**Hand-over after the visit: fan-cooled industrial servomotor**

The customer builds film winders. Each motor drives a roll through a keyed belt pulley and holds web tension for long spells near standstill. They need a fan-cooled three-phase servomotor without a brake, 2,000 a year.

**Ratings**
- 40.1 N m continuous at standstill, 111 N m peak for about a second.
- 15.1 N m (6.3 kW) at 4,000 rpm, from a drive on 400 V mains. Some sites have 480 V.
- Belt pull of 2,000 N across the middle of the shaft end. Bearings to last 25,000 hours at a mean 1,400 rpm.

**Must fit**
- Machine plate: 142 mm square flange, spigot 130 j6, four M10 screws on a 165 mm circle.
- Pulley: shaft end 32 k6 x 58, key 10 x 8 x 45, M12 centre thread.
- Drive cable: one angled M23 quick-lock connector for power and feedback, 30 A a contact. The drive reads an absolute 18-bit position over two wires.
- 24 V DC is available for auxiliaries on an M12 A-coded cable.

**Room and mass**
- Behind the flange face: 380 mm. Width: 200 mm. Below the shaft axis: 90 mm. Above it: 125 mm, without the cable.
- 22 kg at most, because two fitters lift it into the frame.

**Surroundings**
- Dusty hall, sometimes hosed, 5 to 40 °C. The motor is to be IP65. IP20 will do for the fan, but no finger may reach its blades.

**Cost**
- Factory cost of €950 or less.

**Who makes it**
- We are a mid-sized motor builder with winding, assembly, machining and sheet-metal shops. Regular suppliers cover plastics, rubber, forgings, castings, pressed and sintered parts, profiles, heat treatment, coating and catalogue items.

**Design reasoning**

**What the winder does to the motor**

Three cases size it. Near standstill it gives 40.1 N m for hours, so copper heat has to leave without help from rotation. The belt pulls 2,000 N at the middle of the shaft end. The 111 N m peak puts 111/0.016 = 6.9 kN on the key. On the pulley side the key bears on 35 x 2.6 mm, or 76 MPa, a quarter of C45's yield of about 300 MPa.

**Turns: between the contacts and the mains**

The M23 contacts carry 30 A, and that fixes the winding. I take twelve teeth and ten poles, a 76 mm bore and a 120 mm stack. Each coil has 40 turns of 1.32 mm wire, two coils in series and two such pairs in parallel, in star. I estimate 1.45 N m/A, so 40.1 N m needs 27.6 A. With 36 turns it would need 30.7 A and a larger connector. The slot holds 42 turns at most. A 90 mm stack would need 36.8 A at the same turns.

At 4,000 rpm the line voltage induced is √3 x 1.45/3 x 419 = 351 V. With the winding's own drop I expect about 360 V warm, but about 400 V with cold magnets.

**Teeth wound in the open**

A one-piece stator ring would need a winding needle in the slots, but neighbouring coils end up only about 1.3 mm apart. So each tooth is its own pack of 240 sheets, capped, lined and wound alone. Tongues and grooves then join the twelve into a ring. Two moulded hoops hold it until the housing is on.

The sheets are 0.5 mm M400-50A, because the field alternates at 333 Hz. Half-sheared pegs lock them together in the die, which saves gluing or welding.

The closed ring is 0.22 mm larger than the housing's bore. Aluminium outgrows steel by about 1.5 µm/K on 130 mm, so the grip lasts to some 165 °C at nominal size and 135 °C at the limits of size. A 3 mm spring pin clocks the ring. Epoxy fills the winding and carries its heat outward.

**A cross-shaped frame**

A round tube of 142 mm leaves 4.5 mm of wall outside the 133 mm end registers, too little for end screws. A full square would cover the customer's M10 screws. A cross with arms 98 mm wide does both jobs: its arms take M6 and M5 screws, and its open corners clear an 18 mm washer by 0.3 mm.

The section is about 4,950 mm² and 202.5 mm long, or 1.0 litre. That is 2.7 kg in aluminium and 7.2 kg in iron. Iron would bring the motor to 24 kg, over the limit.

**Bearings and shaft**

The bearing centres are 181 mm apart and the belt pulls 52.5 mm ahead of the front one. That one carries 2,000 x 233.5/181 = 2.58 kN. A 6207 (about 27 kN) would last 13,600 hours at 1,400 rpm. A 6307 (35.1 kN) gives 30,000, so it goes in front.

It is fixed endwise by a shoulder, a 1 mm shim and circlips. The rear 6205 slides against a 100 N wave spring as the housing warms. The shaft seal shares the front bearing's 80 mm bore, so everything there goes in from the front.

**Rotor**

Forty neodymium magnets, 4 mm thick, are glued on a laminated core of 66 mm. At 4,000 rpm a 17.5 g magnet pulls outward with about 107 N, or 0.2 MPa on its glue. Two layers of glass tape back the glue up and leave a 0.6 mm running gap.

The core is shrunk on the shaft at least 0.016 mm tight. That gives about 26 MPa and, at a friction of 0.1, some 790 N m before losses to rough sheet edges, against 111 needed. Aluminium discs at both ends take the balancing holes.

**Air when the shaft stands still**

A phase has the resistance of 12.2 m of wire, 0.23 ohm hot, so 27.6 A makes about 520 W in three phases. A fan on the shaft would stop just when this heat is greatest. I use a bought 120 mm fan on the 24 V supply.

Beside or below the motor it would reach 71 + 38 = 109 mm from the axis, against 100 and 90 allowed. On top it would fit, but would blow mainly on one side of the frame. Behind the motor there is length to spare. It draws air through a rear guard and blows it forward between the frame and a steel shroud. At its free flow of 185 m³/h the air warms by about 8 K; at half that flow, 17 K.

**Wires that let the end come off**

Copper bars behind the coils join the tails: a star ring, six links and three phase bars. A pin on each phase bar reaches into a 15 mm hole in the rear shield and takes a keyed plug. The shield therefore comes off without unsoldering. The encoder sits on the shaft's rear taper and also reads the PT1000 in the winding. Earth has its own screw. The fan's two leads stay inside the shroud.

I expect about 139 °C in the winding and 145 °C at its hottest spot. End caps, bus carrier and bus insulators are therefore glass-filled PPS. The two hoops are cheaper PBT, since the housing takes over their job.

**Processes for 2,000 a year and €950**

The cost aim decides the end pieces. Milled from solid, the rear shield would start as a 3 kg block and lose most of it. Over five years a die serves 10,000 pieces, so flange, shield and cover are die-cast in A380 with drafted pockets and ribs. Faces, registers, seats and holes are then machined.

The housing is extruded 6063, sawn and bored. The shaft is turned C45 with ground seats. Its seal track must be hardened too, which the drawing doesn't call for yet. Sheets, phase bars and links are stamped. The star ring, one a motor, is laser-cut. The fan unit's steel is laser-cut and bent, which needs no dedicated dies.

**Assembly and service**

1. Wind the teeth, close the ring and solder the bars.
2. Heat the housing to 150 °C, which opens it 0.17 mm beyond the ring, drop it over and pot.
3. Build the rotor into the flange and guide both into the stator.
4. Fit rear shield, encoder, connector, plugs and cover, then seal and key.
5. Screw two brackets under the frame's arms, slide the fan unit on from behind and fasten it with four screws and two nuts. It comes off the same way, and the cover behind it opens to the encoder.

**Check against the brief**

- 40.1 N m at standstill: to be tested while the shaft creeps; I expect 27.6 A and 139 °C in the winding. Missed if it stands quite still for long: one contact then reaches 30 A at about 31 N m. The motor's manual must tell the winder so, and have the drive set to hold each phase to 30 A lasting, or a contact overheats. Question to the buyer before release: will 31 N m do at a dead stop?
- 111 N m peak: to be tested; estimated at 92 A.
- 15.1 N m at 4,000 rpm: to be tested. With cold magnets it needs about 400 V, which leaves no margin on 400 V mains. The drive must therefore weaken the field near full speed; the current this takes has to be worked out. On 480 V mains the contacts are within their 630 V, but the winding's insulation has yet to be tested against the drive's pulses.
- 2,000 N and 25,000 hours at 1,400 rpm: met by bearing fatigue, 30,000 hours. The shaft bends at 24 MPa in its circlip groove, or under 100 with the notch; C45 bears some 250. At a steady 4,000 rpm the front bearing's life is 10,500 hours. Grease at the rated point may last only 5,000 to 8,000 hours; to be tested. If it falls short of 25,000 hours at 1,400 rpm too, both bearings must be ordered with a longer-lived grease, and tested again, before release.
- Flange, shaft end and connectors: met, but for the spigot. Its js6 can fall 1.5 µm below j6, so its tolerance must become +14/−11 µm. The M10 screws must have socket heads and 18 mm washers; a spanner has no room round hexagon heads.
- 18-bit position: resolution met by the bought encoder; its end travel is to be tested. The mount takes 0.5 mm. I expect about 0.41 from the warm housing, the front bearing's play and the tolerances added by their squares, but with all tolerances at their limits it would pass 0.5. Before release the model needs a shim under the mount, picked by measurement, to take them up.
- Room: met by the motor itself. 341 of 380 mm behind the flange face, 175 of 200 wide, 78 of 90 below the axis and 110 of 125 above. The M12 cable's plug slants outward; its reach is still to be checked against 100 mm a side.
- Mass: met by estimate, 19.5 of 22 kg.
- IP65 and 40 °C air: to be tested. O-rings close the frame's joints and the shaft seal is FKM. The fan unit is only IP20 and must be kept out of the hose's jet.
- Fingers: met at the guard by size. Slots are 4 mm wide, with the blades at least 3 mm behind their mouths, where ISO 13857 asks for 2. From the shroud's open front a wire grille covers the fan; reach from there is to be tested. The grille's gaps are 4 mm, and the blades lie about 6 mm behind its rings; gaps of 5.9 mm would call for 10 mm.
- €950: not costed; parts and labour must be priced before release. Die-castings, interlocked sheets, the M23 size and undedicated sheet-metal tooling serve it.

design.py (build123d, millimetres) builds the pieces and their assembly, and ends with product, the parts list, where each made piece names the folder of its shop programs. Its other words: bodies: what moves as one, the first standing still; joins: how the copies of a body hold; joints: a tree, each at 0 in the pose drawn; holds_by: the pair that keeps a setting, or hand, or load; stops: copies that meet at the end of a range; cables: drawn only; order: each copy with the way it comes from, and how far; show: about six seconds of the product at work; stands: false if it is held, hung or bolted down; mounted: what a wall, door or bench holds; in_place: wound, tied or threaded where it sits; carries: the load of its use; yearly: how many are made in a year; spec: the ratings, loads, sizes and flows of such a product; drives: what moves each axis; tolerances: datums, sizes and fits that matter, by piece. Part 1 of 3:

FILE: design.py
"""Fan-cooled three-phase servomotor: 142 mm flange, 40.1 N m at standstill, 4,000 rpm, 12 teeth and 10 poles, no brake.

Pieces are drawn with z along the shaft, toward the rear, and y up. Sizes that end in _AT are measured from the flange face.
"""
import math

from build123d import *


# Flange, IEC 60072 form B5: spigot 130 j6, four holes 11 on a circle of 165
FRAME = 142
FLANGE_T, FLANGE_R, FLANGE_DRAFT, FLANGE_BEVEL = 11.5, 9, 1, 0.5
SPIGOT_D, SPIGOT_H, SPIGOT_BEVEL = 130, 3.5, 0.8
RECESS_D, RECESS_FLOOR_D, RECESS_AT = 122, 120, 1.5  # floor and seal lie behind the shaft's shoulder, clear of a hub
MOUNT_PCD, MOUNT_D = 165, 11
FLANGE_SCREW_PCD, FLANGE_SCREW_ANGLE, FLANGE_SCREW_L = 152, 56, 20
COUNTERBORE_D, COUNTERBORE_H = 12, 6.5
EDGE_BREAK = 0.3  # on the edges that a hand meets and that have no bevel
FLANGE_WEB, RIB_FLOOR_AT = 5, 6
HUB_ROOT_D, HUB_END_D, HUB_END, HUB_BORE = 93, 90, 37, 70
RIB_T, RIB_DRAFT, RIB_R, FLANGE_RIBS = 2.5, 3, 2.5, 8
CORNER_POCKET = [(69, 5, 1.2), (68.4, 48.2, 1.6), (64.8, 48.2, 1.6), (65.3, 38.5, 3), (56.5, 38.5, 1.8), (63.5, 27, 50)]  # as (x, y, radius)
SIDE_POCKETS = [((16, 67.7, 2.6), (31, 65.3, 6.5)), ((46.3, 53, 3.4), (55.3, 44.8, 4.4))]  # their ends as (x, y, diameter)
CAST_R, POCKET_R, LEAD_IN = 1.5, 0.6, 0.5  # root radii of castings; chamfer of seats
SEAL_OD, SEAL_W, SEAL_RIM, SEAL_SUNK, SEAL_NUBS, SEAL_GRIP = 80, 8, 3, 4.5, 16, 0.2

# One register with one O-ring serves flange, shield and cover
REGISTER_D, REGISTER_PLAY, REGISTER_L, REGISTER_ID, REGISTER_DEPTH = 133, 0.08, 6, 127, 6.5
ORING_ID, ORING_CORD, GLAND_D, GLAND_W, GLAND_FROM = 130, 1.5, 130.7, 2, 1.5
ORING_LEAD, ORING_LEAD_L = 0.5, 1.2

# Bearings as (bore, outside, width), and their circlips to DIN 472 and DIN 471
FRONT_BEARING, FRONT_BEARING_AT = (35, 80, 21), 13
REAR_BEARING, REAR_BEARING_AT = (25, 52, 15), 197
FRONT_BORE_D, SHIM_ID = FRONT_BEARING[1] + 0.02, 63  # 80 H7, for the bearing and the seal
BORE_CLIP_T, BORE_GROOVE_D, BORE_GROOVE_W = 2.5, 83.5, 2.65
BORE_CLIP_AT = RECESS_AT + SEAL_W
SHIM_T = FRONT_BEARING_AT - BORE_CLIP_AT - BORE_CLIP_T
CREEP_GLAND_D, CREEP_RING_AT = 54.6, 203  # an O-ring keeps the sliding outer ring from creeping round
SHAFT_CLIP_T, SHAFT_GROOVE_D, SHAFT_GROOVE_W = 1.5, 33, 1.6
WAVE_OD, WAVE_ID, WAVE_T, WAVE_H, WAVE_PRESS = 51.6, 43.5, 0.6, 2.4, 0.15

# Housing: a cross-shaped extrusion
ARM, ARM_BEVEL, ARM_FILL = 98, 4, 5  # the corners take M10 socket screws on ISO 7092 washers
SHIELD_AT = 214
HOUSING_L = SHIELD_AT - FLANGE_T
FRONT_BORE = 128  # its step stops the stator
KEY_GROOVE_D, KEY_GROOVE_ANGLE = 3.6, 45  # extruded, for the pin that clocks the stator
SHIELD_SCREW_PCD, SHIELD_SCREW_ANGLE, SHIELD_SCREW_L = 150, 55, 16
DOWEL_D, DOWEL_L, DOWEL_ANGLE, DOWEL_SUNK, DOWEL_HOLE, DOWEL_HOLE_L, TWIST_POINT = 4, 12, 35, 8, 4.3, 7, 118
LABEL_W, LABEL_L, LABEL_T, LABEL_AT = 22, 43, 0.15, 41
# Tapped holes by thread: pitch, tap drill, clearance hole
PITCH = {3: 0.5, 4: 0.7, 5: 0.8, 6: 1, 12: 1.75}
TAP_DRILL = {3: 2.5, 4: 3.3, 5: 4.2, 6: 5, 12: 10.2}
CLEAR = {3: 3.4, 4: 4.5, 5: 5.5, 6: 6.6}
# Blind holes as (thread, thread depth, drilled depth)
FLANGE_TAP, SHIELD_TAP, TAB_TAP, COVER_TAP = (6, 17, 20), (5, 12, 15), (4, 8.5, 11), (4, 8.5, 10.5)
CONNECTOR_TAP = (3, 5.5, 6.5)  # blind, because it lies outside the connector's O-ring

# Stator
TEETH, FIRST_TOOTH = 12, 15
STATOR_OD, STATOR_BORE = 130, 76
# The closed ring of teeth is SHRINK_FIT larger than its seat, which then grips up to 170 C (135 C at the limits of size).
# RIM_FIT of that lies in the rim's radius, the rest in the width of the teeth: each of their joints is JOINT_FIT tight
SHRINK_FIT, RIM_FIT = 0.22, 0.08
JOINT_FIT = math.pi * (SHRINK_FIT - RIM_FIT) / TEETH
STATOR_SEAT_D = STATOR_OD - RIM_FIT
STACK_AT, STACK_L, SHEET = 52, 120, 0.5
SHEETS = round(STACK_L / SHEET)
INTERLOCK_D, INTERLOCK_H, INTERLOCK_FIT = 2, 0.3, 0.02  # half-sheared pegs: the die presses each sheet into the one before
INTERLOCK_SLOT_L = 3  # a radial slot grips its peg by the flanks only, so the distance between the pegs may stray
TOOTH_INTERLOCKS = [(43, 0), (53, 0)]
TOOTH_PIERCINGS = (TOOTH_INTERLOCKS[:1], TOOTH_INTERLOCKS[1:])  # the end sheet's round holes and its slots
TOOTH_W, TOOTH_TIP, TOOTH_ROOT, SLOT_MOUTH, SLOT_R = 12, 39.5, 56, 4, 0.5
TONGUE_R, TONGUE_W, TONGUE_H = 61.5, 4, 1.2
PEG_R, PEG_HOLE, PEG_D, PEG_L = 60, 3, 2.8, 3
BACK_GROOVE, BACK_GROOVE_R = 3, 64.2
STATOR_PIN_L, SPRING_PIN_WALL, SPRING_PIN_SLOT, SPRING_PIN_GRIP = 40, 0.6, 0.3, 0.06
LINER_T, LINER_OVERHANG, LINER_LAP, LINER_PLAY = 0.25, 3, 3.5, 0.05
LINER_L = STACK_L + 2 * LINER_OVERHANG
CAP_WALL, CAP_BACK, CAP_CROWN, CAP_CROWN_R, CAP_DRAFT = 1.4, 2, 6, 3, 1
CAP_INNER_W, CAP_INNER_H, CAP_OUTER_W, CAP_OUTER_H = 16.6, 10.5, 27, 15
CAP_FOOT_W, CAP_FOOT_END, CAP_SLOT_W, CAP_SLOT_H, CAP_SLOT_PITCH = 8, 62.5, 2.2, 5, 12
RETAINER_ID, RETAINER_OD, RETAINER_H = 119, 124, 3
GATE_SUNK, THIN_RING_GATES = 0.6, 2  # the moulded rings are gated on flats, so that a vestige of up to 0.5 stays inside their rim
COIL_GAP, COIL_END_PLAY, WIRE_D, TAIL_R, TAIL_HOLE = 1.3, 0.1, 1.32, 52, 1.6
POTTING_AT, POTTING_STEP_D, POTTING_STEP_AT, POTTING_END_AT = 35.5, 94, 38.5, 200
# Interconnection behind the coils: star ring and links first, then one phase bar a level
CARRIER_AT = STACK_AT + STACK_L + CAP_OUTER_H
CARRIER_ID, CARRIER_OD, CARRIER_T, CARRIER_SKIRT, CARRIER_HOLE = 79, 123.6, 2, 3, 2.4
CARRIER_R, SKIRT_ROOT_R, CARRIER_RIM_R = CARRIER_T / 2, 0.5, 1.5
BUS_ID, BUS_OD, BUS_T, BUS_TAB_W, BUS_R = 83.4, 94, 1, 6, 1
STAR_ID = BUS_ID + 2 * CARRIER_R  # it lies outside the radius at the collar's root
LEAD_ANGLES, LEAD_D, LEAD_TAB_W, LEAD_HOLE, BAR_REACH = (30, 150, 270), 3.4, 7, 3, 67.5
INSULATOR_OD, INSULATOR_T = 98, 1.2
BUS_AT, BUS_STEP = CARRIER_AT + CARRIER_T, BUS_T + INSULATOR_T
BUS_H = len(LEAD_ANGLES) * BUS_STEP + BUS_T
TAIL_STEP = 180 / TEETH
SENSOR_D, SENSOR_L, SENSOR_HEAD_L, SENSOR_R, SENSOR_ANGLE, SENSOR_AT = 3, 40, 16, 52, 330, 180
PIN_D, PIN_L, PIN_TAIL_D, PIN_COLLAR_H = 4, 22, 2.8, 1.5
SHELL_D, SHELL_L, SHELL_NECK_D, SHELL_NECK_L, SHELL_BORE, SHELL_DEPTH, PHASE_PLUG_L = 10, 24, 5.6, 9, 8, 12, 9

# Rotor
POLES, MAGNET_ROWS, MAGNET_T, MAGNET_ARC, GLUE_LINE = 10, 4, 4, 32, 0.03
MAGNET_L = STACK_L / MAGNET_ROWS
CORE_OD, CORE_BORE, CORE_FIT, CORE_INTERLOCK_PCD = 66, 40, 0.06, 49
CORE_BORE_BAND = 0.036  # each way: the shrink fit alone carries the torque
SPACER_W, SPACER_H = 2, 0.8
BANDAGE_T = 0.4
DISC_OD, DISC_T, DISC_FIT = 72, 5, 0.1
DISC_BORE = CORE_BORE + CORE_FIT - DISC_FIT

# Shaft: end 32 k6 x 58, key to DIN 6885 A, centre hole to DIN 332 DS M12
SHAFT_D, SHAFT_OUT, SHAFT_BEVEL, K6 = 32, 58, 0.5, 0.01
KEY_W, KEY_H, KEY_L, KEY_SUNK, KEY_FROM_END = 10, 8, 45, 5, 6
KEYWAY_W = KEY_W - 0.02  # P9
KEY_AT = KEY_FROM_END + KEY_L / 2 - SHAFT_OUT
CENTRE_MOUTH, CENTRE_D, CENTRE_L, CENTRE_TAP = 18, 13, 9.5, (12, 28, 35)
COLLAR_D, NECK_D, NECK_AT, SHAFT_END_AT = 44, 31, 179, 220
RELIEF_W, RELIEF_H, PRESS_LEAD, PRESS_LEAD_L = 2, 0.3, 0.5, 1.5
TAPER_D, TAPER_END_D, TAPER_L, ENCODER_TAP = 9.25, 8.25, 10, (4, 21, 24)  # the encoder's 1:10 taper
REAR_CENTRE_D, TAPER_HOLE_L = 11.5, 12  # a 60 degree centre before the taper, and the wheel's run-out behind it

# Rear shield and cover
SHIELD_L, SHIELD_DRAFT, SHIELD_FLARE = 39, 0.75, 10
SHIELD_ARM, SHIELD_BEVEL, SHIELD_FILL = 106, 3.5, 1.5
SHIELD_WEB, CHAMBER_FLOOR_D, CHAMBER_MOUTH_D = 4, 130, 131.8
SHIELD_HUB_ROOT_D, SHIELD_HUB_END_D, SHIELD_HUB_BORE, SHIELD_RIBS = 61, 60, 43, 6
WELL_FLOOR, WELL_D, WELL_DRAFT, WELL_TIPS = 6, 12.2, 1.5, [(30, 65, 6.5), (46, 55.5, 5.5)]
PRY_W, PRY_H, PRY_FLOOR, PRY_Y = 8, 1.5, 66.5, 20.5  # two notches for levering the cover off, outside its seal
LEAD_WAY_D, WAY_DRAFT = 15, 3
PAD_ROOT_D, PAD_END_D, PAD_END = 7.6, 6.6, 32.2  # ribs under the connector's screws
BOSS_DRAFT, MOUNT_BOSS_D, MOUNT_BOSS_R, MOUNT_BOSS_TOP = 4, 9, 36, 10
EARTH_BOSS_D, EARTH_BOSS_R, EARTH_BOSS_ANGLE, EARTH_BOSS_TOP = 12, 50, 210, 10
COVER_AT, COVER_T, COVER_SCREW_PCD = SHIELD_AT + SHIELD_L, 3, 142
COVER_BEVEL = 1
ENCODER_D, ENCODER_L, ENCODER_WALL, ENCODER_SPRING_T, ENCODER_HUB_D = 45, 24, 1.5, 0.4, 12
GIMBAL_ID, GIMBAL_OD = 52, 60
ENCODER_AT = SHIELD_AT + MOUNT_BOSS_TOP
ENCODER_SCREW_L, ENCODER_SCREW_SEAT, SOCKET_H, SOCKET_ANGLES = 35, 12, 15, (90, SENSOR_ANGLE)
PLUG_W, PLUG_T, PLUG_L, PLUG_GRIP, PLUG_PITCH, SOCKET_L = 7, 4.5, 8, 0.01, 1.25, 5
LUG_T, LUG_L, LUG_TUBE, LUG_TURN, LOCK_WASHER_T = 1.7, 15.75, 4.8, 90, 1.2

# Angled M23 receptacle, base holes 19.8 square
CONNECTOR_AT, CONNECTOR_SEAT, CONNECTOR_HOLE, CONNECTOR_PITCH = 233, 70.3, 16, 19.8
SEAT_W, SEAT_R, CONNECTOR_WAY_L = 28, 4.5, 10
BASE_W, BASE_R, BASE_T, BASE_NECK_D, BASE_H = 26, 3, 3.5, 25, 10.5
BARREL_D, BARREL_H, BARREL_L, NOSE_D, NOSE_L = 26, 26, 22, 23, 16
KNEE_D, HEEL, FLUTE_D, SEAM_H, SEAM_ANGLE, SEAM_W = 26.6, 1.2, 4, 18, 28, 0.4
BASE_COLLAR_D, BASE_COLLAR_H, DIMPLE_D, DIMPLE_AT, DIMPLE_DEPTH = 28, 5, 6, 10, 0.8
SWIVEL, SWIVEL_D, SWIVEL_L = 300, 16, 6
BASE_ORING_ID, BASE_GLAND_H = 18, 1.15

# Fan unit
PLATE_T, BEND_R = 1.5, 1.5
SHROUD_AT, GUARD_AT = 124, 337.5
SHROUD_L = GUARD_AT - SHROUD_AT
SHROUD_W, SHROUD_BOTTOM, SHROUD_TOP, LOWER_BEVEL, UPPER_BEVEL, SHROUD_OPENING = 162, 78, 74.5, 20, 22.5, 90
TAB_L, TAB_END, TAB_R, TAB_SCREW_X, TAB_SCREW_PITCH = 32, 59.5, 3, 64, 18
NOTCH_FLOOR, BEVEL_FROM, LIP_FROM, SLANT_FROM, SLANT_TO = 46, 36, 51, 15, 30
CLAMP_AT, STUD_Y, STUD_D, STUD_L = 140.5, -39.5, 4, 10
BRACKET_L, BRACKET_TOP, BRACKET_PLAY, BRACKET_NECK, BRACKET_FOOT_END = 28, -31.5, 0.4, 11, 71
WING_FROM, WING_L, WING_ANGLE, WING_BOTTOM = 7, 10, 25, -44.5  # the bracket's wings lead the shroud on
TOP_PLATE_AT, TOP_PLATE_W, TOP_PLATE_R, TOP_SCREW_X, TOP_SCREWS_AT = 254, 117, 2, 51, (268, 318)
GUARD_SCREW_AT, GUARD_TAB_W, GUARD_TAB_L, GUARD_RELIEF, GUARD_PLAY = 330, 28, 16, 2, 0.3
GUARD_RINGS, GUARD_FIRST_R, GUARD_PITCH, GUARD_SLOT, GUARD_SPOKES, GUARD_SPOKE = 6, 28, 5.6, 4, 8, 4.5
CLINCH_HOLE = 5.4
FAN_PLUG_AT, FAN_PLUG_HOLE, FAN_PLUG_OUT, FAN_PLUG_TAIL = 283, 12.2, 17, 8  # M12 x 1, A-coded
FAN_S, FAN_T, FAN_P, FAN_HOLE, FAN_FL, FAN_BORE, FAN_HUB = 120, 38, 105, 4.3, 5, 115.6, 54
FAN_BLADES, FAN_ARMS, FAN_ARM, FAN_WIRE = 5, 4, 4.5, 1.6
FAN_AT = GUARD_AT - FAN_T
GRILLE_WIRE, GRILLE_RINGS, GRILLE_PITCH, GRILLE_FIRST_R = 1.6, 6, 5.6, 29.5  # gaps of 4; the fan's motor base closes the middle

UP = (Align.CENTER, Align.CENTER, Align.MIN)
DOWN = (Align.CENTER, Align.CENTER, Align.MAX)


def polar(r, angle):
    return r * math.cos(math.radians(angle)), r * math.sin(math.radians(angle))


def turned_by(point, angle):
    x, y = point
    c, s = polar(1, angle)
    return x * c - y * s, x * s + y * c


def circle_of(pcd, first, count=4):
    return [polar(pcd / 2, first + 360 * k / count) for k in range(count)]


def cross_outline(across, arm, bevel, fill):
    """The frame's cross: four arms with bevelled edges and filled inner corners."""
    a, b = across / 2, arm / 2
    corner = [(a, b - bevel), (a - bevel, b), (b + fill, b), (b, b + fill), (b, a - bevel), (b - bevel, a)]
    return [turned_by(p, 90 * k) for k in range(4) for p in corner]


def half_section(points):
    """The sketch of a turned shape, from (radius, z) corners."""
    with BuildSketch(Plane.XZ) as section:
        with BuildLine():
            Polyline(*points, close=True)
        make_face()
    return section.sketch


def rounded_outline(corners):
    """A flat outline from (x, y) or (x, y, radius) corners."""
    with BuildSketch() as flat:
        with BuildLine():
            Polyline(*[c[:2] for c in corners], close=True)
        make_face()
        for radius in {c[2] for c in corners if len(c) > 2}:
            fillet([flat.vertices().sort_by_distance((*c[:2], 0))[0] for c in corners if c[2:] == (radius,)], radius)
    return flat.sketch


def bent_strip(corners, thickness=PLATE_T, radius=BEND_R):
    """The section of a bent sheet. The corners follow its outside and turn left."""
    with BuildSketch() as section:
        with BuildLine():
            FilletPolyline(*corners, radius=radius + thickness)
            offset(amount=thickness, side=Side.LEFT, kind=Kind.INTERSECTION)
        make_face()
    return section.sketch


def register_profile(seat, way):
    """A register with its O-ring groove and lead-in, standing on z = seat toward way."""
    r, groove = (REGISTER_D - REGISTER_PLAY) / 2, GLAND_D / 2
    steps = [(r, 0), (r, GLAND_FROM), (groove, GLAND_FROM), (groove, GLAND_FROM + GLAND_W), (r, GLAND_FROM + GLAND_W),
             (r, REGISTER_L - ORING_LEAD_L), (r - ORING_LEAD, REGISTER_L), (0, REGISTER_L), (0, 0)]
    return [(x, seat + way * z) for x, z in steps]


def register_bore(mouth, way):
    """The bore that takes a register, from z = mouth toward way."""
    r = REGISTER_D / 2
    return [(x, mouth + way * z) for x, z in [(0, 0), (r + ORING_LEAD, 0), (r, ORING_LEAD_L), (r, REGISTER_DEPTH), (0, REGISTER_DEPTH)]]


def drill_point(d, angle=140):
    return d / 2 / math.tan(math.radians(angle / 2))


def drilled_hole(d, depth):
    """A blind hole with the point of a twist drill, from z = 0 down."""
    with BuildPart() as hole:
        revolve(half_section([(0, 0), (d / 2, 0), (d / 2, -depth), (0, -depth - drill_point(d, TWIST_POINT))]), Axis.Z)
    return hole.part


def tapped_hole(thread, depth, drilled):
    """A blind tapped hole, from z = 0 down."""
    core = TAP_DRILL[thread]
    with BuildPart() as hole:
        revolve(half_section([(0, 0), (thread / 2, 0), (thread / 2, -depth), (core / 2, -depth), (core / 2, -drilled), (0, -drilled - drill_point(core))]), Axis.Z)
    return hole.part


# ---------------------------------------------------------------- flange, housing, shield, cover

MOUNT_HOLES = circle_of(MOUNT_PCD, 45)
FLANGE_SCREWS = circle_of(FLANGE_SCREW_PCD, FLANGE_SCREW_ANGLE)
SHIELD_SCREWS = circle_of(SHIELD_SCREW_PCD, SHIELD_SCREW_ANGLE)
COVER_SCREWS = circle_of(COVER_SCREW_PCD, 45)
DOWEL = polar(SHIELD_SCREW_PCD / 2, DOWEL_ANGLE)
TAB_SCREWS = [(side * TAB_SCREW_X, CLAMP_AT + end * TAB_SCREW_PITCH / 2) for side in (1, -1) for end in (-1, 1)]
CONNECTOR_SCREWS = [(x * CONNECTOR_PITCH / 2, y * CONNECTOR_PITCH / 2) for x in (1, -1) for y in (1, -1)]
ENCODER_MOUNTS = circle_of(2 * MOUNT_BOSS_R, 90, 2)
EARTH_BOSS = polar(EARTH_BOSS_R, EARTH_BOSS_ANGLE)
STATOR_PIN = polar(BACK_GROOVE_R, KEY_GROOVE_ANGLE)
LEAD_WAYS = [*[polar(TAIL_R, a) for a in LEAD_ANGLES], polar(SENSOR_R, SENSOR_ANGLE)]
HOUSING_OUTLINE = cross_outline(FRAME, ARM, ARM_BEVEL, ARM_FILL)
FRONT_SHOULDER_AT = FRONT_BEARING_AT + FRONT_BEARING[2]
SHIELD_HUB_END = REAR_BEARING_AT - SHIELD_AT
SPRING_SEAT = SHIELD_HUB_END + REAR_BEARING[2] + WAVE_H


def pear(small, large):
    """The outline round two circles, each given as (x, y, diameter)."""
    (a, r), (b, big) = [(Vector(x, y), d / 2) for x, y, d in (small, large)]
    along = (b - a).normalized()
    left, right = [along.rotate(Axis.Z, side * (90 + math.degrees(math.asin((big - r) / (b - a).length)))) for side in (1, -1)]
    with BuildSketch() as flat:
        with BuildLine():
            ThreePointArc(a + left * r, a - along * r, a + right * r)
            Line(a + right * r, b + right * big)
            ThreePointArc(b + right * big, b + along * big, b + left * big)
            Line(b + left * big, a + left * r)
        make_face()
    return flat.sketch


def tapered_cores(plan, mouth, floor, draft, radius):
    with BuildPart() as cores:
        extrude(plan, abs(floor - mouth), taper=draft)
        fillet(cores.edges().group_by(Axis.Z)[-1], radius)
        if floor < mouth:
            mirror(about=Plane.XY, mode=Mode.REPLACE)
    return Pos(0, 0, mouth) * cores.part


def corner_pockets(outlines, mouth, floor, draft):
    """The cores that hollow the four corners of a casting, outside its register."""
    with BuildSketch() as plan:
        with PolarLocations(0, 4):
            add(outlines)
    return tapered_cores(plan.sketch, mouth, floor, draft, POCKET_R)


def rib_pockets(ribs, hub_d, mouth, floor):
    """The cores between hub and register. What they leave standing are the ribs."""
    with BuildSketch() as plan:
        Circle(REGISTER_ID / 2)
        Circle(hub_d / 2, mode=Mode.SUBTRACT)
        with PolarLocations(REGISTER_D / 4, ribs):
            Rectangle(REGISTER_D / 2, RIB_T, mode=Mode.SUBTRACT)
        fillet(plan.vertices(), RIB_R)
    return tapered_cores(plan.sketch, mouth, floor, RIB_DRAFT, CAST_R)


def flange_pockets():
    return corner_pockets([rounded_outline(CORNER_POCKET), *[pear(*ends) for ends in SIDE_POCKETS]], FLANGE_T, FLANGE_WEB, RIB_DRAFT)


def make_flange():
    bore, groove_end = FRONT_BORE_D / 2, BORE_CLIP_AT + BORE_GROOVE_W
    with BuildPart() as flange:
        with BuildSketch():
            RectangleRounded(FRAME, FRAME, FLANGE_R)
        extrude(amount=FLANGE_T, taper=FLANGE_DRAFT)
        chamfer(flange.edges().group_by(Axis.Z)[0], FLANGE_BEVEL)
        chamfer(flange.edges().group_by(Axis.Z)[-1], EDGE_BREAK)
        # centring spigot round the recessed face
        revolve(half_section([(0, 0), (0, -SPIGOT_H), (SPIGOT_D / 2 - SPIGOT_BEVEL, -SPIGOT_H), (SPIGOT_D / 2, SPIGOT_BEVEL - SPIGOT_H), (SPIGOT_D / 2, 0)]), Axis.Z)
        with Locations((0, 0, -SPIGOT_H)):
            Cone(RECESS_D / 2, RECESS_FLOOR_D / 2, SPIGOT_H + RECESS_AT, align=UP, mode=Mode.SUBTRACT)
        fillet(flange.edges().filter_by(GeomType.CIRCLE).filter_by(lambda e: abs(e.radius - RECESS_FLOOR_D / 2) < 0.01), CAST_R)
        fillet(flange.edges().group_by(Axis.Z)[0].sort_by(SortBy.RADIUS)[0], EDGE_BREAK)
        # register, bearing hub and ribs at the back
        revolve(half_section(register_profile(FLANGE_T, 1)), Axis.Z)
        with Locations((0, 0, FLANGE_T + REGISTER_L)):
            Cone(HUB_ROOT_D / 2, HUB_END_D / 2, HUB_END - FLANGE_T - REGISTER_L, align=UP)
        add(rib_pockets(FLANGE_RIBS, HUB_ROOT_D, FLANGE_T + REGISTER_L, RIB_FLOOR_AT), mode=Mode.SUBTRACT)
        # the corners are cored under the housing's end
        add(flange_pockets(), mode=Mode.SUBTRACT)
        # one bore for seal and bearing; the circlip between them stops both
        revolve(half_section([(0, RECESS_AT), (bore + LEAD_IN / 2, RECESS_AT), (bore, RECESS_AT + LEAD_IN * 1.5), (bore, BORE_CLIP_AT), (BORE_GROOVE_D / 2, BORE_CLIP_AT),
                              (BORE_GROOVE_D / 2, groove_end), (bore, groove_end), (bore, FRONT_SHOULDER_AT), (HUB_BORE / 2, FRONT_SHOULDER_AT),
                              (HUB_BORE / 2, HUB_END), (0, HUB_END)]), Axis.Z, mode=Mode.SUBTRACT)
        with Locations(Plane.XY.reverse()):
            with Locations(*[(x, -y) for x, y in MOUNT_HOLES]):
                CounterSinkHole(MOUNT_D / 2, MOUNT_D / 2 + FLANGE_BEVEL, counter_sink_angle=90)
            with Locations(*[(x, -y) for x, y in FLANGE_SCREWS]):
                CounterBoreHole(CLEAR[6] / 2, COUNTERBORE_D / 2, COUNTERBORE_H)
                Cone(COUNTERBORE_D / 2, COUNTERBORE_D / 2 + EDGE_BREAK, EDGE_BREAK, align=DOWN, mode=Mode.SUBTRACT)
        with Locations(*[(x, y, FLANGE_T) for x, y in MOUNT_HOLES]):
            Cone(MOUNT_D / 2, MOUNT_D / 2 + EDGE_BREAK, EDGE_BREAK, align=DOWN, mode=Mode.SUBTRACT)
        with Locations((*DOWEL, FLANGE_T)):
            add(drilled_hole(DOWEL_HOLE, DOWEL_HOLE_L), mode=Mode.SUBTRACT)
    return flange.part


def make_housing():
    seat, step = STATOR_SEAT_D / 2, STACK_AT - FLANGE_T
    mouth = HOUSING_L - REGISTER_DEPTH
    with BuildPart() as housing:
        extrude(rounded_outline(HOUSING_OUTLINE), HOUSING_L)
        chamfer(housing.edges().group_by(Axis.Z)[0].group_by(SortBy.LENGTH)[-1], EDGE_BREAK)  # the four flats, where they meet the flange's rim
        with Locations(STATOR_PIN):
            Cylinder(KEY_GROOVE_D / 2, HOUSING_L, align=UP, mode=Mode.SUBTRACT)
        # stator seat with its step, and a register bore at each end
        revolve(half_section([(0, 0), (FRONT_BORE / 2, 0), (FRONT_BORE / 2, step), (seat, step), (seat, mouth - PRESS_LEAD_L),
                              (seat + PRESS_LEAD, mouth), (0, mouth)]), Axis.Z, mode=Mode.SUBTRACT)
        revolve(half_section(register_bore(0, 1)), Axis.Z, mode=Mode.SUBTRACT)
        revolve(half_section(register_bore(HOUSING_L, -1)), Axis.Z, mode=Mode.SUBTRACT)
        with Locations(*[Location((x, y, 0), (180, 0, 0)) for x, y in FLANGE_SCREWS]):
            add(tapped_hole(*FLANGE_TAP), mode=Mode.SUBTRACT)
        with Locations(*[(x, y, HOUSING_L) for x, y in SHIELD_SCREWS]):
            add(tapped_hole(*SHIELD_TAP), mode=Mode.SUBTRACT)
        with Locations(Location((*DOWEL, 0), (180, 0, 0)), (*DOWEL, HOUSING_L)):
            Hole(DOWEL_D / 2, DOWEL_SUNK + 1)
        # the shroud's tabs are screwed to the floors of the upper recesses; its brackets to the lower ones
        with Locations(*[Location((x, side * ARM / 2, z - FLANGE_T), (-side * 90, 0, 0)) for side in (1, -1) for x, z in TAB_SCREWS]):
            add(tapped_hole(*TAB_TAP), mode=Mode.SUBTRACT)
    return housing.part


SHIELD_BOSSES = ((ENCODER_MOUNTS, MOUNT_BOSS_D, MOUNT_BOSS_TOP, 3), ([EARTH_BOSS], EARTH_BOSS_D, EARTH_BOSS_TOP, 5))


def shield_outline(z):
    """The rear section's cross, which its draft narrows toward the cover."""
    lean = 2 * z * math.tan(math.radians(SHIELD_DRAFT))
    return rounded_outline(cross_outline(FRAME - lean, SHIELD_ARM - lean, SHIELD_BEVEL, SHIELD_FILL))


def shield_body(boss_stock=0.0):
    """The rear shield before its bores and holes. It flares out from the housing's outline."""
    with BuildPart() as body:
        loft([rounded_outline(HOUSING_OUTLINE), *[Pos(0, 0, z) * shield_outline(z) for z in (SHIELD_FLARE, SHIELD_L)]], ruled=True)
        with Locations((0, 0, SHIELD_WEB)):  # encoder chamber
            Cone(CHAMBER_FLOOR_D / 2, CHAMBER_MOUTH_D / 2, SHIELD_L - SHIELD_WEB, align=UP, mode=Mode.SUBTRACT)
        # bosses for the encoder's spring mount and the earth screw; their tops are spot-faced and stay bare
        for places, d, top, _ in SHIELD_BOSSES:
            with BuildSketch(Plane.XY.offset(SHIELD_WEB)):
                with Locations(*places):
                    Circle(d / 2)
            extrude(amount=top + boss_stock - SHIELD_WEB, taper=BOSS_DRAFT)
        fillet(body.edges().filter_by(GeomType.CIRCLE).filter_by_position(Axis.Z, SHIELD_WEB, SHIELD_WEB), CAST_R)
        with Locations(*[(side * CONNECTOR_PITCH / 2, CHAMBER_FLOOR_D / 2, SHIELD_WEB) for side in (1, -1)]):
            Cone(PAD_ROOT_D / 2, PAD_END_D / 2, PAD_END - SHIELD_WEB, align=UP)
        # register, bearing hub and ribs in front
        revolve(half_section(register_profile(0, -1)), Axis.Z)
        with Locations((0, 0, -REGISTER_L)):
            Cone(SHIELD_HUB_END_D / 2, SHIELD_HUB_ROOT_D / 2, -SHIELD_HUB_END - REGISTER_L, align=DOWN)
        add(rib_pockets(SHIELD_RIBS, SHIELD_HUB_ROOT_D, -REGISTER_L, 0), mode=Mode.SUBTRACT)
        # ways for the sockets of the phases and the sensor
        with BuildSketch():
            with Locations(*LEAD_WAYS):
                Circle(LEAD_WAY_D / 2)
        extrude(amount=SHIELD_WEB, taper=-WAY_DRAFT, mode=Mode.SUBTRACT)
        # eight cored wells outside the sealed chamber: four take the screws, one the dowel
        lobes = [(tip, (*SHIELD_SCREWS[0], WELL_D)) for tip in WELL_TIPS]
        lobes += [[(y, x, d) for x, y, d in lobe] for lobe in lobes]
        add(corner_pockets([pear(*lobe) for lobe in lobes], SHIELD_L, WELL_FLOOR, WELL_DRAFT), mode=Mode.SUBTRACT)
        with BuildSketch(Plane.XY.offset(SHIELD_L - PRY_H)):  # pry notches
            with PolarLocations(0, 2):
                with Locations((PRY_FLOOR, PRY_Y)):
                    RectangleRounded(PRY_W, PRY_W, CAST_R, align=(Align.MIN, Align.CENTER))
        extrude(amount=PRY_H, taper=-BOSS_DRAFT, mode=Mode.SUBTRACT)
    return body.part


def make_rear_shield():
    bore = REAR_BEARING[1] / 2
    with BuildPart() as shield:
        add(shield_body())
        # the cover's register bore, the seat of bearing and wave spring, and the holes along the axis
        revolve(half_section(register_bore(SHIELD_L, -1)), Axis.Z, mode=Mode.SUBTRACT)
        revolve(half_section([(0, SHIELD_HUB_END), (bore + LEAD_IN, SHIELD_HUB_END), (bore, SHIELD_HUB_END + LEAD_IN), (bore, SPRING_SEAT),
                              (SHIELD_HUB_BORE / 2, SPRING_SEAT), (SHIELD_HUB_BORE / 2, SHIELD_WEB), (0, SHIELD_WEB)]), Axis.Z, mode=Mode.SUBTRACT)
        with Locations((0, 0, CREEP_RING_AT - SHIELD_AT)):
            Cylinder(CREEP_GLAND_D / 2, GLAND_W, mode=Mode.SUBTRACT)
        for places, _, top, thread in SHIELD_BOSSES:
            with Locations(*[(x, y, top) for x, y in places]):
                Hole(thread / 2, top)
        with Locations(*[(x, y, WELL_FLOOR) for x, y in SHIELD_SCREWS]):
            Hole(CLEAR[5] / 2, WELL_FLOOR)
        with Locations((*DOWEL, WELL_FLOOR)):
            Hole(DOWEL_HOLE / 2, WELL_FLOOR)
        with Locations(*[(x, y, SHIELD_L) for x, y in COVER_SCREWS]):
            add(tapped_hole(*COVER_TAP), mode=Mode.SUBTRACT)
        # milled seat for the connector
        seat = Plane((0, CONNECTOR_SEAT, CONNECTOR_AT - SHIELD_AT), x_dir=(1, 0, 0), z_dir=(0, 1, 0))
        with BuildSketch(seat):
            RectangleRounded(SEAT_W, SEAT_W, SEAT_R)
        extrude(amount=1, mode=Mode.SUBTRACT)
        with BuildSketch(seat):
            Circle(CONNECTOR_HOLE / 2)
        extrude(amount=-CONNECTOR_WAY_L, mode=Mode.SUBTRACT)
        with Locations(seat):
            with Locations(*CONNECTOR_SCREWS):
                add(tapped_hole(*CONNECTOR_TAP), mode=Mode.SUBTRACT)
    return shield.part


def make_rear_cover():
    with BuildPart() as cover:
        extrude(shield_outline(SHIELD_L), COVER_T, taper=RIB_DRAFT)
        chamfer(cover.edges().group_by(Axis.Z)[-1], COVER_BEVEL)
        revolve(half_section(register_profile(0, -1)), Axis.Z)
        with BuildSketch(mode=Mode.PRIVATE) as hollow:
            Circle(REGISTER_ID / 2)
        add(tapered_cores(hollow.sketch, -REGISTER_L, 0, RIB_DRAFT, CAST_R), mode=Mode.SUBTRACT)
        with Locations(*[(x, y, COVER_T) for x, y in COVER_SCREWS]):
            Hole(CLEAR[4] / 2)
    return cover.part


# ---------------------------------------------------------------- stator

HALF_PITCH = math.radians(180 / TEETH)
TOOTH_ANGLES = [FIRST_TOOTH + 360 * k / TEETH for k in range(TEETH)]
COIL_FROM, COIL_TO = TOOTH_TIP + LINER_T, TOOTH_ROOT - LINER_T
COIL_CORE_W = TOOTH_W + 2 * LINER_T
RETAINERS_AT = (STACK_AT - CAP_WALL - RETAINER_H, STACK_AT + STACK_L + CAP_WALL)
PIN_PLACES = [Rot(0, 0, a) * Pos(TAIL_R, 0, BUS_AT + k * BUS_STEP + BUS_T) for k, a in enumerate(LEAD_ANGLES, 1)]


def slot_side(x, gap):
    """The point at x, beside the tooth that lies along x, which is gap short of the slot's middle."""
    return x, x * math.tan(HALF_PITCH) - gap / math.cos(HALF_PITCH)


def tooth_side(side):
    """One side of a tooth from the bore to the rim: shoe, flank and yoke, which ends in a tongue on one side and a groove on the other."""
    flank = [slot_side(STATOR_BORE / 2 - 2, SLOT_MOUTH / 2), slot_side(TOOTH_TIP, SLOT_MOUTH / 2), (TOOTH_TIP, TOOTH_W / 2, SLOT_R),
             (TOOTH_ROOT, TOOTH_W / 2, SLOT_R), slot_side(TOOTH_ROOT, -JOINT_FIT / 2)]
    joint = [(TONGUE_R - TONGUE_W / 2, 0), (TONGUE_R, TONGUE_H), (TONGUE_R + TONGUE_W / 2, 0), (STATOR_OD, 0)]
    return [(x, side * y, *r) for x, y, *r in flank] + [turned_by((r, y + side * JOINT_FIT / 2), side * 180 / TEETH) for r, y in joint]


def lamination(outline, interlocks):
    """A sheet of a pack, with a pit under each of its pegs."""
    with BuildPart() as sheet:
        extrude(outline, SHEET, dir=(0, 0, 1))
        with Locations(*interlocks):
            Cylinder(INTERLOCK_D / 2, INTERLOCK_H, align=UP, mode=Mode.SUBTRACT)
            with Locations((0, 0, SHEET)):
                Cylinder((INTERLOCK_D + INTERLOCK_FIT) / 2, INTERLOCK_H, align=UP)
    return sheet.part


def slot_ends(place):
    """The centres of the two ends of a radial slot."""
    reach = Vector(place).normalized() * (INTERLOCK_SLOT_L - INTERLOCK_D) / 2
    return [(end.X, end.Y) for end in (Vector(place) - reach, Vector(place) + reach)]


def end_lamination(outline, holes, slots):
    """The sheet that ends a pack is pierced where the others have their pegs, so that the packs part."""
    with BuildPart() as sheet:
        with BuildSketch():
            add(outline)
            for place in holes:
                with Locations(place):
                    Circle(INTERLOCK_D / 2, mode=Mode.SUBTRACT)
            for place in slots:
                SlotCenterPoint(place, slot_ends(place)[1], INTERLOCK_D, mode=Mode.SUBTRACT)
        extrude(amount=SHEET, dir=(0, 0, 1))
    return sheet.part


def tooth_outline():
    with BuildSketch() as tooth:
        add(rounded_outline(tooth_side(-1) + tooth_side(1)[::-1]))
        Circle(STATOR_OD / 2, mode=Mode.INTERSECT)
        Circle(STATOR_BORE / 2, mode=Mode.SUBTRACT)
        with Locations((PEG_R, 0)):
            Circle(PEG_HOLE / 2, mode=Mode.SUBTRACT)
        with Locations((BACK_GROOVE_R, 0)):
            Circle(BACK_GROOVE / 2, mode=Mode.SUBTRACT)
    return tooth.sketch


def make_stator_lamination():
    return lamination(tooth_outline(), TOOTH_INTERLOCKS)


def make_stator_end_lamination():
    """The hole locates it, the slot clocks it."""
    return end_lamination(tooth_outline(), *TOOTH_PIERCINGS)


def liner_section(depth):
    """The corners of a liner, at this depth below its outside: short flap, tip wing, flank, root wing, long flap."""
    tip, root, flank = TOOTH_TIP + depth, TOOTH_ROOT - depth, TOOTH_W / 2 + depth
    long, short = LINER_PLAY + depth, 2 * LINER_PLAY + LINER_T + depth
    lean = depth * math.sin(HALF_PITCH)
    bends = [slot_side(tip, short), (tip, flank), (root, flank), slot_side(root, long)]
    return [slot_side(TOOTH_TIP + LINER_LAP + lean, short), *[(*bend, 2 * LINER_T - depth) for bend in bends], slot_side(COIL_FROM + lean, long)]


def make_slot_liner():
    """It goes right round one side of a coil, and laps both end caps. Its flaps are held open for winding; then they lap each other and part the phases."""
    with BuildPart() as liner:
        extrude(rounded_outline(liner_section(0) + liner_section(LINER_T)[::-1]), LINER_L / 2, both=True)
    return liner.part


def make_end_cap(cored=True):
    """It stands on the end of the tooth that lies along x."""
    with BuildPart() as cap:
        with BuildSketch(Plane.YZ.offset(TOOTH_TIP - CAP_WALL / 2)):  # saddle that the wire runs over; the liners lie on its flanks
            RectangleRounded(TOOTH_W, 2 * CAP_CROWN, CAP_CROWN_R)
            split(bisect_by=Plane.XZ, keep=Keep.BOTTOM)
        extrude(amount=TOOTH_ROOT - TOOTH_TIP + CAP_WALL)
        for x, t, w, h in ((TOOTH_TIP - CAP_WALL / 2, CAP_WALL, CAP_INNER_W, CAP_INNER_H), (TOOTH_ROOT + CAP_BACK / 2, CAP_BACK, CAP_OUTER_W, CAP_OUTER_H)):
            with BuildSketch():
                with Locations((x, 0)):
                    Rectangle(t, w)
            extrude(amount=h, taper=CAP_DRAFT)
        with BuildSketch(Plane.YZ.offset(TOOTH_ROOT)):  # two slots hold the wire's ends while it is wound
            with GridLocations(CAP_SLOT_PITCH, 0, 2, 1):
                with Locations((0, CAP_OUTER_H - CAP_SLOT_H / 2)):
                    Trapezoid(CAP_SLOT_W + 0.4, CAP_SLOT_H, 88, rotation=180)
        extrude(amount=CAP_BACK, mode=Mode.SUBTRACT)
        with Locations((TOOTH_ROOT + CAP_BACK / 2, 0, 0)):  # foot and peg
            Box(CAP_FOOT_END - TOOTH_ROOT - CAP_BACK / 2, CAP_FOOT_W, CAP_WALL, align=(Align.MIN, Align.CENTER, Align.MIN))
        if cored:
            with Locations((PEG_R, 0, 0)):
                Cone(PEG_D / 2 - 0.15, PEG_D / 2, PEG_L, align=DOWN)
            with BuildSketch(Plane.YZ.offset(COIL_FROM)):
                RectangleRounded(TOOTH_W - 2 * CAP_WALL, 2 * (CAP_CROWN - CAP_WALL), CAP_CROWN_R - CAP_WALL)
            extrude(amount=COIL_TO - COIL_FROM, mode=Mode.SUBTRACT)
    return cap.part


def make_coil(cored=True):
    """40 turns round the single tooth that lies along x, drawn as their envelope, with both tails at the rear. Neighbours are wound in opposite senses.

    The wire is 1.42 over its enamel: the envelope has room for layers of 11, 10, 10, 7 and 4 turns.
    """
    start, length = COIL_FROM + COIL_END_PLAY, COIL_TO - COIL_FROM - 2 * COIL_END_PLAY
    build = start * math.tan(HALF_PITCH) - COIL_GAP / 2 - COIL_CORE_W / 2
    core_l = STACK_L + 2 * CAP_CROWN
    with BuildPart() as coil:
        with BuildSketch(Plane.YZ.offset(start)):
            RectangleRounded(COIL_CORE_W + 2 * build, core_l + 2 * build, CAP_CROWN_R + build)
        extrude(amount=length, taper=-180 / TEETH)
        with Locations(*[(*polar(TAIL_R, side * TAIL_STEP / 2), core_l / 2) for side in (1, -1)]):
            Cylinder(WIRE_D / 2, CAP_OUTER_H - CAP_CROWN + CARRIER_T + BUS_H + 1, align=UP)
        if cored:
            with BuildSketch(Plane.YZ.offset(start)):
                RectangleRounded(COIL_CORE_W, core_l, CAP_CROWN_R)
            extrude(amount=length, mode=Mode.SUBTRACT)
    return coil.part


def gate_flat(outside):
    """What the flat for a gate takes off a ring's rim, at +x."""
    with BuildPart() as flat:
        with Locations((outside / 2 - GATE_SUNK, 0)):
            Box(2 * GATE_SUNK, outside, outside, align=(Align.MIN, Align.CENTER, Align.CENTER))
    return flat.part


def make_tooth_retainer():
    """It goes round the twelve end caps and keeps the ring of teeth closed until the housing is on."""
    with BuildPart() as ring:
        Cylinder(RETAINER_OD / 2, RETAINER_H, align=UP)
        Hole(RETAINER_ID / 2)
        chamfer(ring.edges().filter_by(GeomType.CIRCLE).group_by(SortBy.RADIUS)[0], LEAD_IN)
        with PolarLocations(0, THIN_RING_GATES):
            add(gate_flat(RETAINER_OD), mode=Mode.SUBTRACT)
    return ring.part


def make_bus_carrier(gated=True):
    inner, outer, t = CARRIER_ID / 2, CARRIER_OD / 2, CARRIER_T
    lean = BUS_H * math.tan(math.radians(CAP_DRAFT))
    with BuildPart() as carrier:
        # the collar centres the bars, the skirt goes round the end caps
        revolve(Plane.XZ * rounded_outline([(inner, 0, CARRIER_R + t), (outer - t, 0, SKIRT_ROOT_R), (outer - t + lean, -CARRIER_SKIRT), (outer - lean, -CARRIER_SKIRT),
                                            (outer, 0), (outer - lean, t, CARRIER_RIM_R), (inner + t, t, CARRIER_R), (inner + t - lean, t + BUS_H),
                                            (inner - lean, t + BUS_H)]), Axis.Z)
        if gated:
            add(gate_flat(CARRIER_OD), mode=Mode.SUBTRACT)
        with PolarLocations(TAIL_R, 2 * TEETH, TAIL_STEP / 2):
            Hole(CARRIER_HOLE / 2)
        with PolarLocations(SENSOR_R, len(LEAD_ANGLES), SENSOR_ANGLE):
            Hole(SENSOR_D / 2 + 0.2)
    return carrier.part


def bus_tab(width):
    """A tab along x, from the ring out to its hole."""
    with BuildSketch() as tab:
        with Locations((BUS_OD / 2 - 2, 0)):
            Rectangle(TAIL_R - BUS_OD / 2 + 2, width, align=(Align.MIN, Align.CENTER))
        with Locations((TAIL_R, 0)):
            Circle(width / 2)
    return tab.sketch


def bus_corners(sketch):
    return [v for v in sketch.vertices() if math.hypot(v.X, v.Y) < BUS_OD / 2 + 0.01 and len([e for e in sketch.edges() if e.distance_to(v) < 1e-6]) == 2]


def make_phase_bar():
    """It feeds two coil pairs from the pin's tab, which lies along x."""
    with BuildPart() as bar:
        with BuildSketch() as flat:
            with BuildLine():
                CenterArc((0, 0), (BUS_ID + BUS_OD) / 4, -BAR_REACH - TAIL_STEP / 2, 2 * BAR_REACH + TAIL_STEP)
            trace(line_width=(BUS_OD - BUS_ID) / 2)
            add(bus_tab(LEAD_TAB_W))
            with PolarLocations(0, 2, -BAR_REACH, 2 * BAR_REACH, endpoint=True):
                add(bus_tab(BUS_TAB_W))
            fillet(bus_corners(flat.sketch), BUS_R)
            with Locations((TAIL_R, 0)):
                Circle(LEAD_HOLE / 2, mode=Mode.SUBTRACT)
            with Locations(polar(TAIL_R, BAR_REACH), polar(TAIL_R, -BAR_REACH)):
                Circle(TAIL_HOLE / 2, mode=Mode.SUBTRACT)
        extrude(amount=BUS_T)
    return bar.part


STAR_TAILS = [a + side * TAIL_STEP / 2 for a in LEAD_ANGLES for side in (1, -1)]
LINK_ANGLES = [a + side * 2 * TAIL_STEP for a in LEAD_ANGLES for side in (1, -1)]
LINK_R, LINK_PITCH = polar(TAIL_R, TAIL_STEP / 2)[0], 2 * polar(TAIL_R, TAIL_STEP / 2)[1]
LINK_W = 5.5


def make_star_ring():
    with BuildPart() as star:
        with BuildSketch() as flat:
            Circle(BUS_OD / 2)
            with Locations(*[Rot(0, 0, a) for a in STAR_TAILS]):
                add(bus_tab(BUS_TAB_W))
            fillet([v for v in bus_corners(flat.sketch) if abs(v.Y) > 1e-6], BUS_R)
            Circle(STAR_ID / 2, mode=Mode.SUBTRACT)
            with Locations(*[polar(TAIL_R, a) for a in STAR_TAILS]):
                Circle(TAIL_HOLE / 2, mode=Mode.SUBTRACT)
        extrude(amount=BUS_T)
    return star.part


def make_coil_link():
    with BuildPart() as link:
        with BuildSketch():
            SlotCenterToCenter(LINK_PITCH, LINK_W, rotation=90)
            with GridLocations(0, LINK_PITCH, 1, 2):
                Circle(TAIL_HOLE / 2, mode=Mode.SUBTRACT)
        extrude(amount=BUS_T)
    return link.part


def make_bus_insulator(gated=True):
    with BuildPart() as insulator:
        with BuildSketch():
            Circle(INSULATOR_OD / 2)
            Circle(BUS_ID / 2, mode=Mode.SUBTRACT)
        extrude(amount=INSULATOR_T)
        if gated:
            with PolarLocations(0, THIN_RING_GATES):
                add(gate_flat(INSULATOR_OD), mode=Mode.SUBTRACT)
    return insulator.part

def make_temperature_sensor():
    """Its tip lies between two coil ends; its head is a keyed socket."""
    with BuildPart() as sensor:
        Cylinder(SENSOR_D / 2, SENSOR_L - SENSOR_HEAD_L, align=UP)
        fillet(sensor.edges().sort_by(Axis.Z)[0], SENSOR_D / 3)
        with Locations((0, 0, SENSOR_L)):
            Box(PLUG_T + 2, PLUG_W + 2, SENSOR_HEAD_L, align=DOWN)
        extrude(Pos(0, 0, SENSOR_L - SOCKET_L) * Rot(0, -90, 0) * plug_section(), SOCKET_L, mode=Mode.SUBTRACT)
    return sensor.part


def make_phase_pin():
    with BuildPart() as pin:
        Cylinder(PIN_D / 2, PIN_L, align=UP)
        chamfer(pin.edges().sort_by(Axis.Z)[-1], LEAD_IN)
        Cylinder(SHELL_NECK_D / 2, PIN_COLLAR_H, align=UP)
        Cylinder(PIN_TAIL_D / 2, BUS_T, align=DOWN)
    return pin.part


def keyed_round(d):
    """A round with one flat."""
    with BuildSketch() as section:
        Circle(d / 2)
        with Locations((d / 2 - 0.8, 0)):
            Rectangle(d, d, align=(Align.MIN, Align.CENTER), mode=Mode.SUBTRACT)
    return section.sketch


def make_phase_socket():
    with BuildPart() as shell:
        revolve(half_section([(PIN_D / 2, PIN_COLLAR_H), (SHELL_NECK_D / 2, PIN_COLLAR_H), (SHELL_NECK_D / 2, SHELL_NECK_L), (SHELL_D / 2, SHELL_NECK_L),
                              (SHELL_D / 2, SHELL_L - LEAD_IN), (SHELL_D / 2 - LEAD_IN, SHELL_L), (PIN_D / 2, SHELL_L)]), Axis.Z)
        extrude(Pos(0, 0, SHELL_L) * keyed_round(SHELL_BORE), -SHELL_DEPTH, mode=Mode.SUBTRACT)
    return shell.part


def make_phase_plug():
    with BuildPart() as plug:
        extrude(keyed_round(SHELL_BORE + 2 * PLUG_GRIP), LEAD_IN - SHELL_DEPTH)
        chamfer(plug.edges().group_by(Axis.Z)[0], LEAD_IN)
        Cylinder(SHELL_D / 2, PHASE_PLUG_L, align=UP)
        Cylinder(PIN_D / 2, SHELL_DEPTH, align=DOWN, mode=Mode.SUBTRACT)
    return plug.part


def bus_places():
    """Where the star ring, the links, the insulators and the phase bars lie."""
    return ([Pos(0, 0, BUS_AT)], [Pos(*polar(LINK_R, a), BUS_AT) * Rot(0, 0, a) for a in LINK_ANGLES],
            [Pos(0, 0, BUS_AT + BUS_T + k * BUS_STEP) for k in range(len(LEAD_ANGLES))],
            [Pos(0, 0, BUS_AT + k * BUS_STEP) * Rot(0, 0, a) for k, a in enumerate(LEAD_ANGLES, 1)])


def make_potting():
    """The resin round the coils and over the bare bars, from the flange face. It is poured under vacuum, and a mandrel keeps the bore free."""
    bore, seat, stack_end = STATOR_BORE / 2, STATOR_SEAT_D / 2, STACK_AT + STACK_L
    shoe = turned_by(slot_side(TOOTH_TIP, SLOT_MOUTH / 2), -180 / TEETH)[0]
    mouth = [(bore - 1, -SLOT_MOUTH / 2), (shoe, -SLOT_MOUTH / 2), (TOOTH_TIP / math.cos(HALF_PITCH), 0), (shoe, SLOT_MOUTH / 2), (bore - 1, SLOT_MOUTH / 2)]
    with BuildPart() as potting:
        revolve(half_section([(bore, POTTING_STEP_AT), (POTTING_STEP_D / 2, POTTING_STEP_AT), (POTTING_STEP_D / 2 + 1, POTTING_AT), (FRONT_BORE / 2, POTTING_AT),
                              (FRONT_BORE / 2, STACK_AT), (seat, STACK_AT), (seat, POTTING_END_AT), (bore, POTTING_END_AT)]), Axis.Z)
        with Locations((*STATOR_PIN, POTTING_AT)):
            Cylinder(KEY_GROOVE_D / 2, POTTING_END_AT - POTTING_AT, align=UP)
        with BuildSketch(Plane.XY.offset(STACK_AT)):  # the stack, but for the slots' mouths and the grooves in its back
            Circle(STATOR_OD / 2)
            with PolarLocations(0, TEETH, FIRST_TOOTH + 180 / TEETH):
                add(rounded_outline(mouth), mode=Mode.SUBTRACT)
            with PolarLocations(BACK_GROOVE_R, TEETH, FIRST_TOOTH):
                Circle(BACK_GROOVE / 2, mode=Mode.SUBTRACT)
        extrude(amount=STACK_L, mode=Mode.SUBTRACT)
        with Locations((*STATOR_PIN, STACK_AT)):
            Cylinder(BACK_GROOVE / 2, STATOR_PIN_L, align=UP, mode=Mode.SUBTRACT)
        with BuildSketch(Plane.XY.offset(STACK_AT - LINER_OVERHANG)):  # the resin that soaks in between the liners and the turns is left out
            RegularPolygon(TOOTH_ROOT + COIL_END_PLAY, TEETH, major_radius=False)
            RegularPolygon(TOOTH_TIP - COIL_END_PLAY, TEETH, major_radius=False, mode=Mode.SUBTRACT)
        extrude(amount=LINER_L, mode=Mode.SUBTRACT)
        # the moulded rings count as full rounds: the resin that runs round the vestiges on their gate flats is left out
        with Locations(*[(0, 0, z) for z in RETAINERS_AT]):
            add(make_ring(RETAINER_ID - 2 * LEAD_IN, RETAINER_OD, RETAINER_H), mode=Mode.SUBTRACT)
        with PolarLocations(0, TEETH, FIRST_TOOTH):
            with Locations((0, 0, STACK_AT + STACK_L / 2)):
                add(make_coil(cored=False), mode=Mode.SUBTRACT)
            with Locations((0, 0, stack_end), Location((0, 0, STACK_AT), (180, 0, 0))):
                add(make_end_cap(cored=False), mode=Mode.SUBTRACT)
        with Locations((0, 0, CARRIER_AT)):
            add(make_bus_carrier(gated=False), mode=Mode.SUBTRACT)
        for places, piece in zip(bus_places(), (make_star_ring(), make_coil_link(), make_bus_insulator(gated=False), make_phase_bar())):
            with Locations(*places):
                add(piece, mode=Mode.SUBTRACT)
        with Locations((*polar(SENSOR_R, SENSOR_ANGLE), SENSOR_AT)):
            add(make_temperature_sensor(), mode=Mode.SUBTRACT)
        with Locations(*PIN_PLACES):
            Cylinder(SHELL_NECK_D / 2, SHELL_NECK_L, align=UP, mode=Mode.SUBTRACT)
            Cylinder(LEAD_HOLE / 2, BUS_T, align=DOWN, mode=Mode.SUBTRACT)
    return potting.solids().sort_by(SortBy.VOLUME)[-1]


# ---------------------------------------------------------------- rotor

COLLAR_END_AT = STACK_AT - DISC_T
# The shaft's steps as (diameter, from, to)
OUTPUT_SEAT = (SHAFT_D + K6, -SHAFT_OUT, 0)
FRONT_SEAT = (FRONT_BEARING[0] + K6, 0, FRONT_SHOULDER_AT)
CORE_SEAT = (CORE_BORE + CORE_FIT, COLLAR_END_AT, NECK_AT)
REAR_SEAT = (REAR_BEARING[0] + K6, REAR_BEARING_AT, SHAFT_END_AT)
# Grinding reliefs and the circlip's groove as (floor diameter, from, width)
SHAFT_GROOVES = [(SHAFT_D - 2 * RELIEF_H, -RELIEF_W, RELIEF_W),
                 (SHAFT_GROOVE_D, FRONT_BEARING_AT - SHAFT_GROOVE_W, SHAFT_GROOVE_W),
                 (FRONT_BEARING[0] - 2 * RELIEF_H, FRONT_SHOULDER_AT - RELIEF_W, RELIEF_W),
                 (CORE_BORE - 2 * RELIEF_H, COLLAR_END_AT, RELIEF_W),
                 (REAR_BEARING[0] - 2 * RELIEF_H, REAR_BEARING_AT, RELIEF_W)]
CENTRE_CONE = (CENTRE_MOUTH - CENTRE_D) / 2 / math.tan(math.radians(30))


def make_shaft():
    out, front, core, rear = (seat[0] / 2 for seat in (OUTPUT_SEAT, FRONT_SEAT, CORE_SEAT, REAR_SEAT))
    tip, end = -SHAFT_OUT, SHAFT_END_AT
    with BuildPart() as shaft:
        revolve(half_section([(0, tip), (out - SHAFT_BEVEL, tip), (out, tip + SHAFT_BEVEL), (out, 0), (front - PRESS_LEAD, 0), (front, PRESS_LEAD_L),
                              (front, FRONT_SHOULDER_AT), (COLLAR_D / 2, FRONT_SHOULDER_AT), (COLLAR_D / 2, COLLAR_END_AT), (core, COLLAR_END_AT),
                              (core, NECK_AT - PRESS_LEAD_L), (core - PRESS_LEAD, NECK_AT), (NECK_D / 2, NECK_AT), (NECK_D / 2, REAR_BEARING_AT),
                              (rear, REAR_BEARING_AT), (rear, end - PRESS_LEAD_L), (rear - PRESS_LEAD, end), (0, end)]), Axis.Z)
        for floor, start, width in SHAFT_GROOVES:
            revolve(half_section([(floor / 2, start), (COLLAR_D, start), (COLLAR_D, start + width), (floor / 2, start + width)]), Axis.Z, mode=Mode.SUBTRACT)
        # tapped centre hole
        revolve(half_section([(0, tip), (CENTRE_MOUTH / 2, tip), (CENTRE_D / 2, tip + CENTRE_CONE), (CENTRE_D / 2, tip + CENTRE_L),
                              (0, tip + CENTRE_L + drill_point(CENTRE_D))]), Axis.Z, mode=Mode.SUBTRACT)
        with Locations(Location((0, 0, tip), (180, 0, 0))):
            add(tapped_hole(*CENTRE_TAP), mode=Mode.SUBTRACT)
        # rear centre, then taper and thread for the encoder
        with Locations((0, 0, end)):
            Cone(0, REAR_CENTRE_D / 2, REAR_CENTRE_D / 2 / math.tan(math.radians(30)), align=DOWN, mode=Mode.SUBTRACT)
            Cylinder(TAPER_END_D / 2, TAPER_HOLE_L, align=DOWN, mode=Mode.SUBTRACT)
            Cone(TAPER_END_D / 2, TAPER_D / 2, TAPER_L, align=DOWN, mode=Mode.SUBTRACT)
            add(tapped_hole(*ENCODER_TAP), mode=Mode.SUBTRACT)
        with BuildSketch(Plane((0, SHAFT_D / 2 - KEY_SUNK, KEY_AT), x_dir=(0, 0, 1), z_dir=(0, 1, 0))):
            SlotOverall(KEY_L, KEYWAY_W)
        extrude(amount=KEY_H, mode=Mode.SUBTRACT)
    return shaft.part


CORE_INTERLOCKS = circle_of(CORE_INTERLOCK_PCD, 0, POLES // 2)
CORE_PIERCINGS = ([], CORE_INTERLOCKS)  # the end sheet has slots only


def core_outline():
    with BuildSketch() as core:
        Circle(CORE_OD / 2)
        with PolarLocations(CORE_OD / 2, POLES, 180 / POLES):  # noses space the magnets; the interlocks keep them in line
            Rectangle(2 * SPACER_H, SPACER_W)
        Circle(CORE_BORE / 2, mode=Mode.SUBTRACT)
    return core.sketch


def make_rotor_lamination():
    return lamination(core_outline(), CORE_INTERLOCKS)


def make_rotor_end_lamination():
    """Its five radial slots clock it and keep its bore in the middle."""
    return end_lamination(core_outline(), *CORE_PIERCINGS)


def make_balancing_disc():
    with BuildPart() as disc:
        Cylinder(DISC_OD / 2, DISC_T, align=UP)
        Hole(DISC_BORE / 2)
        chamfer(disc.edges().filter_by(GeomType.CIRCLE), LEAD_IN)
    return disc.part
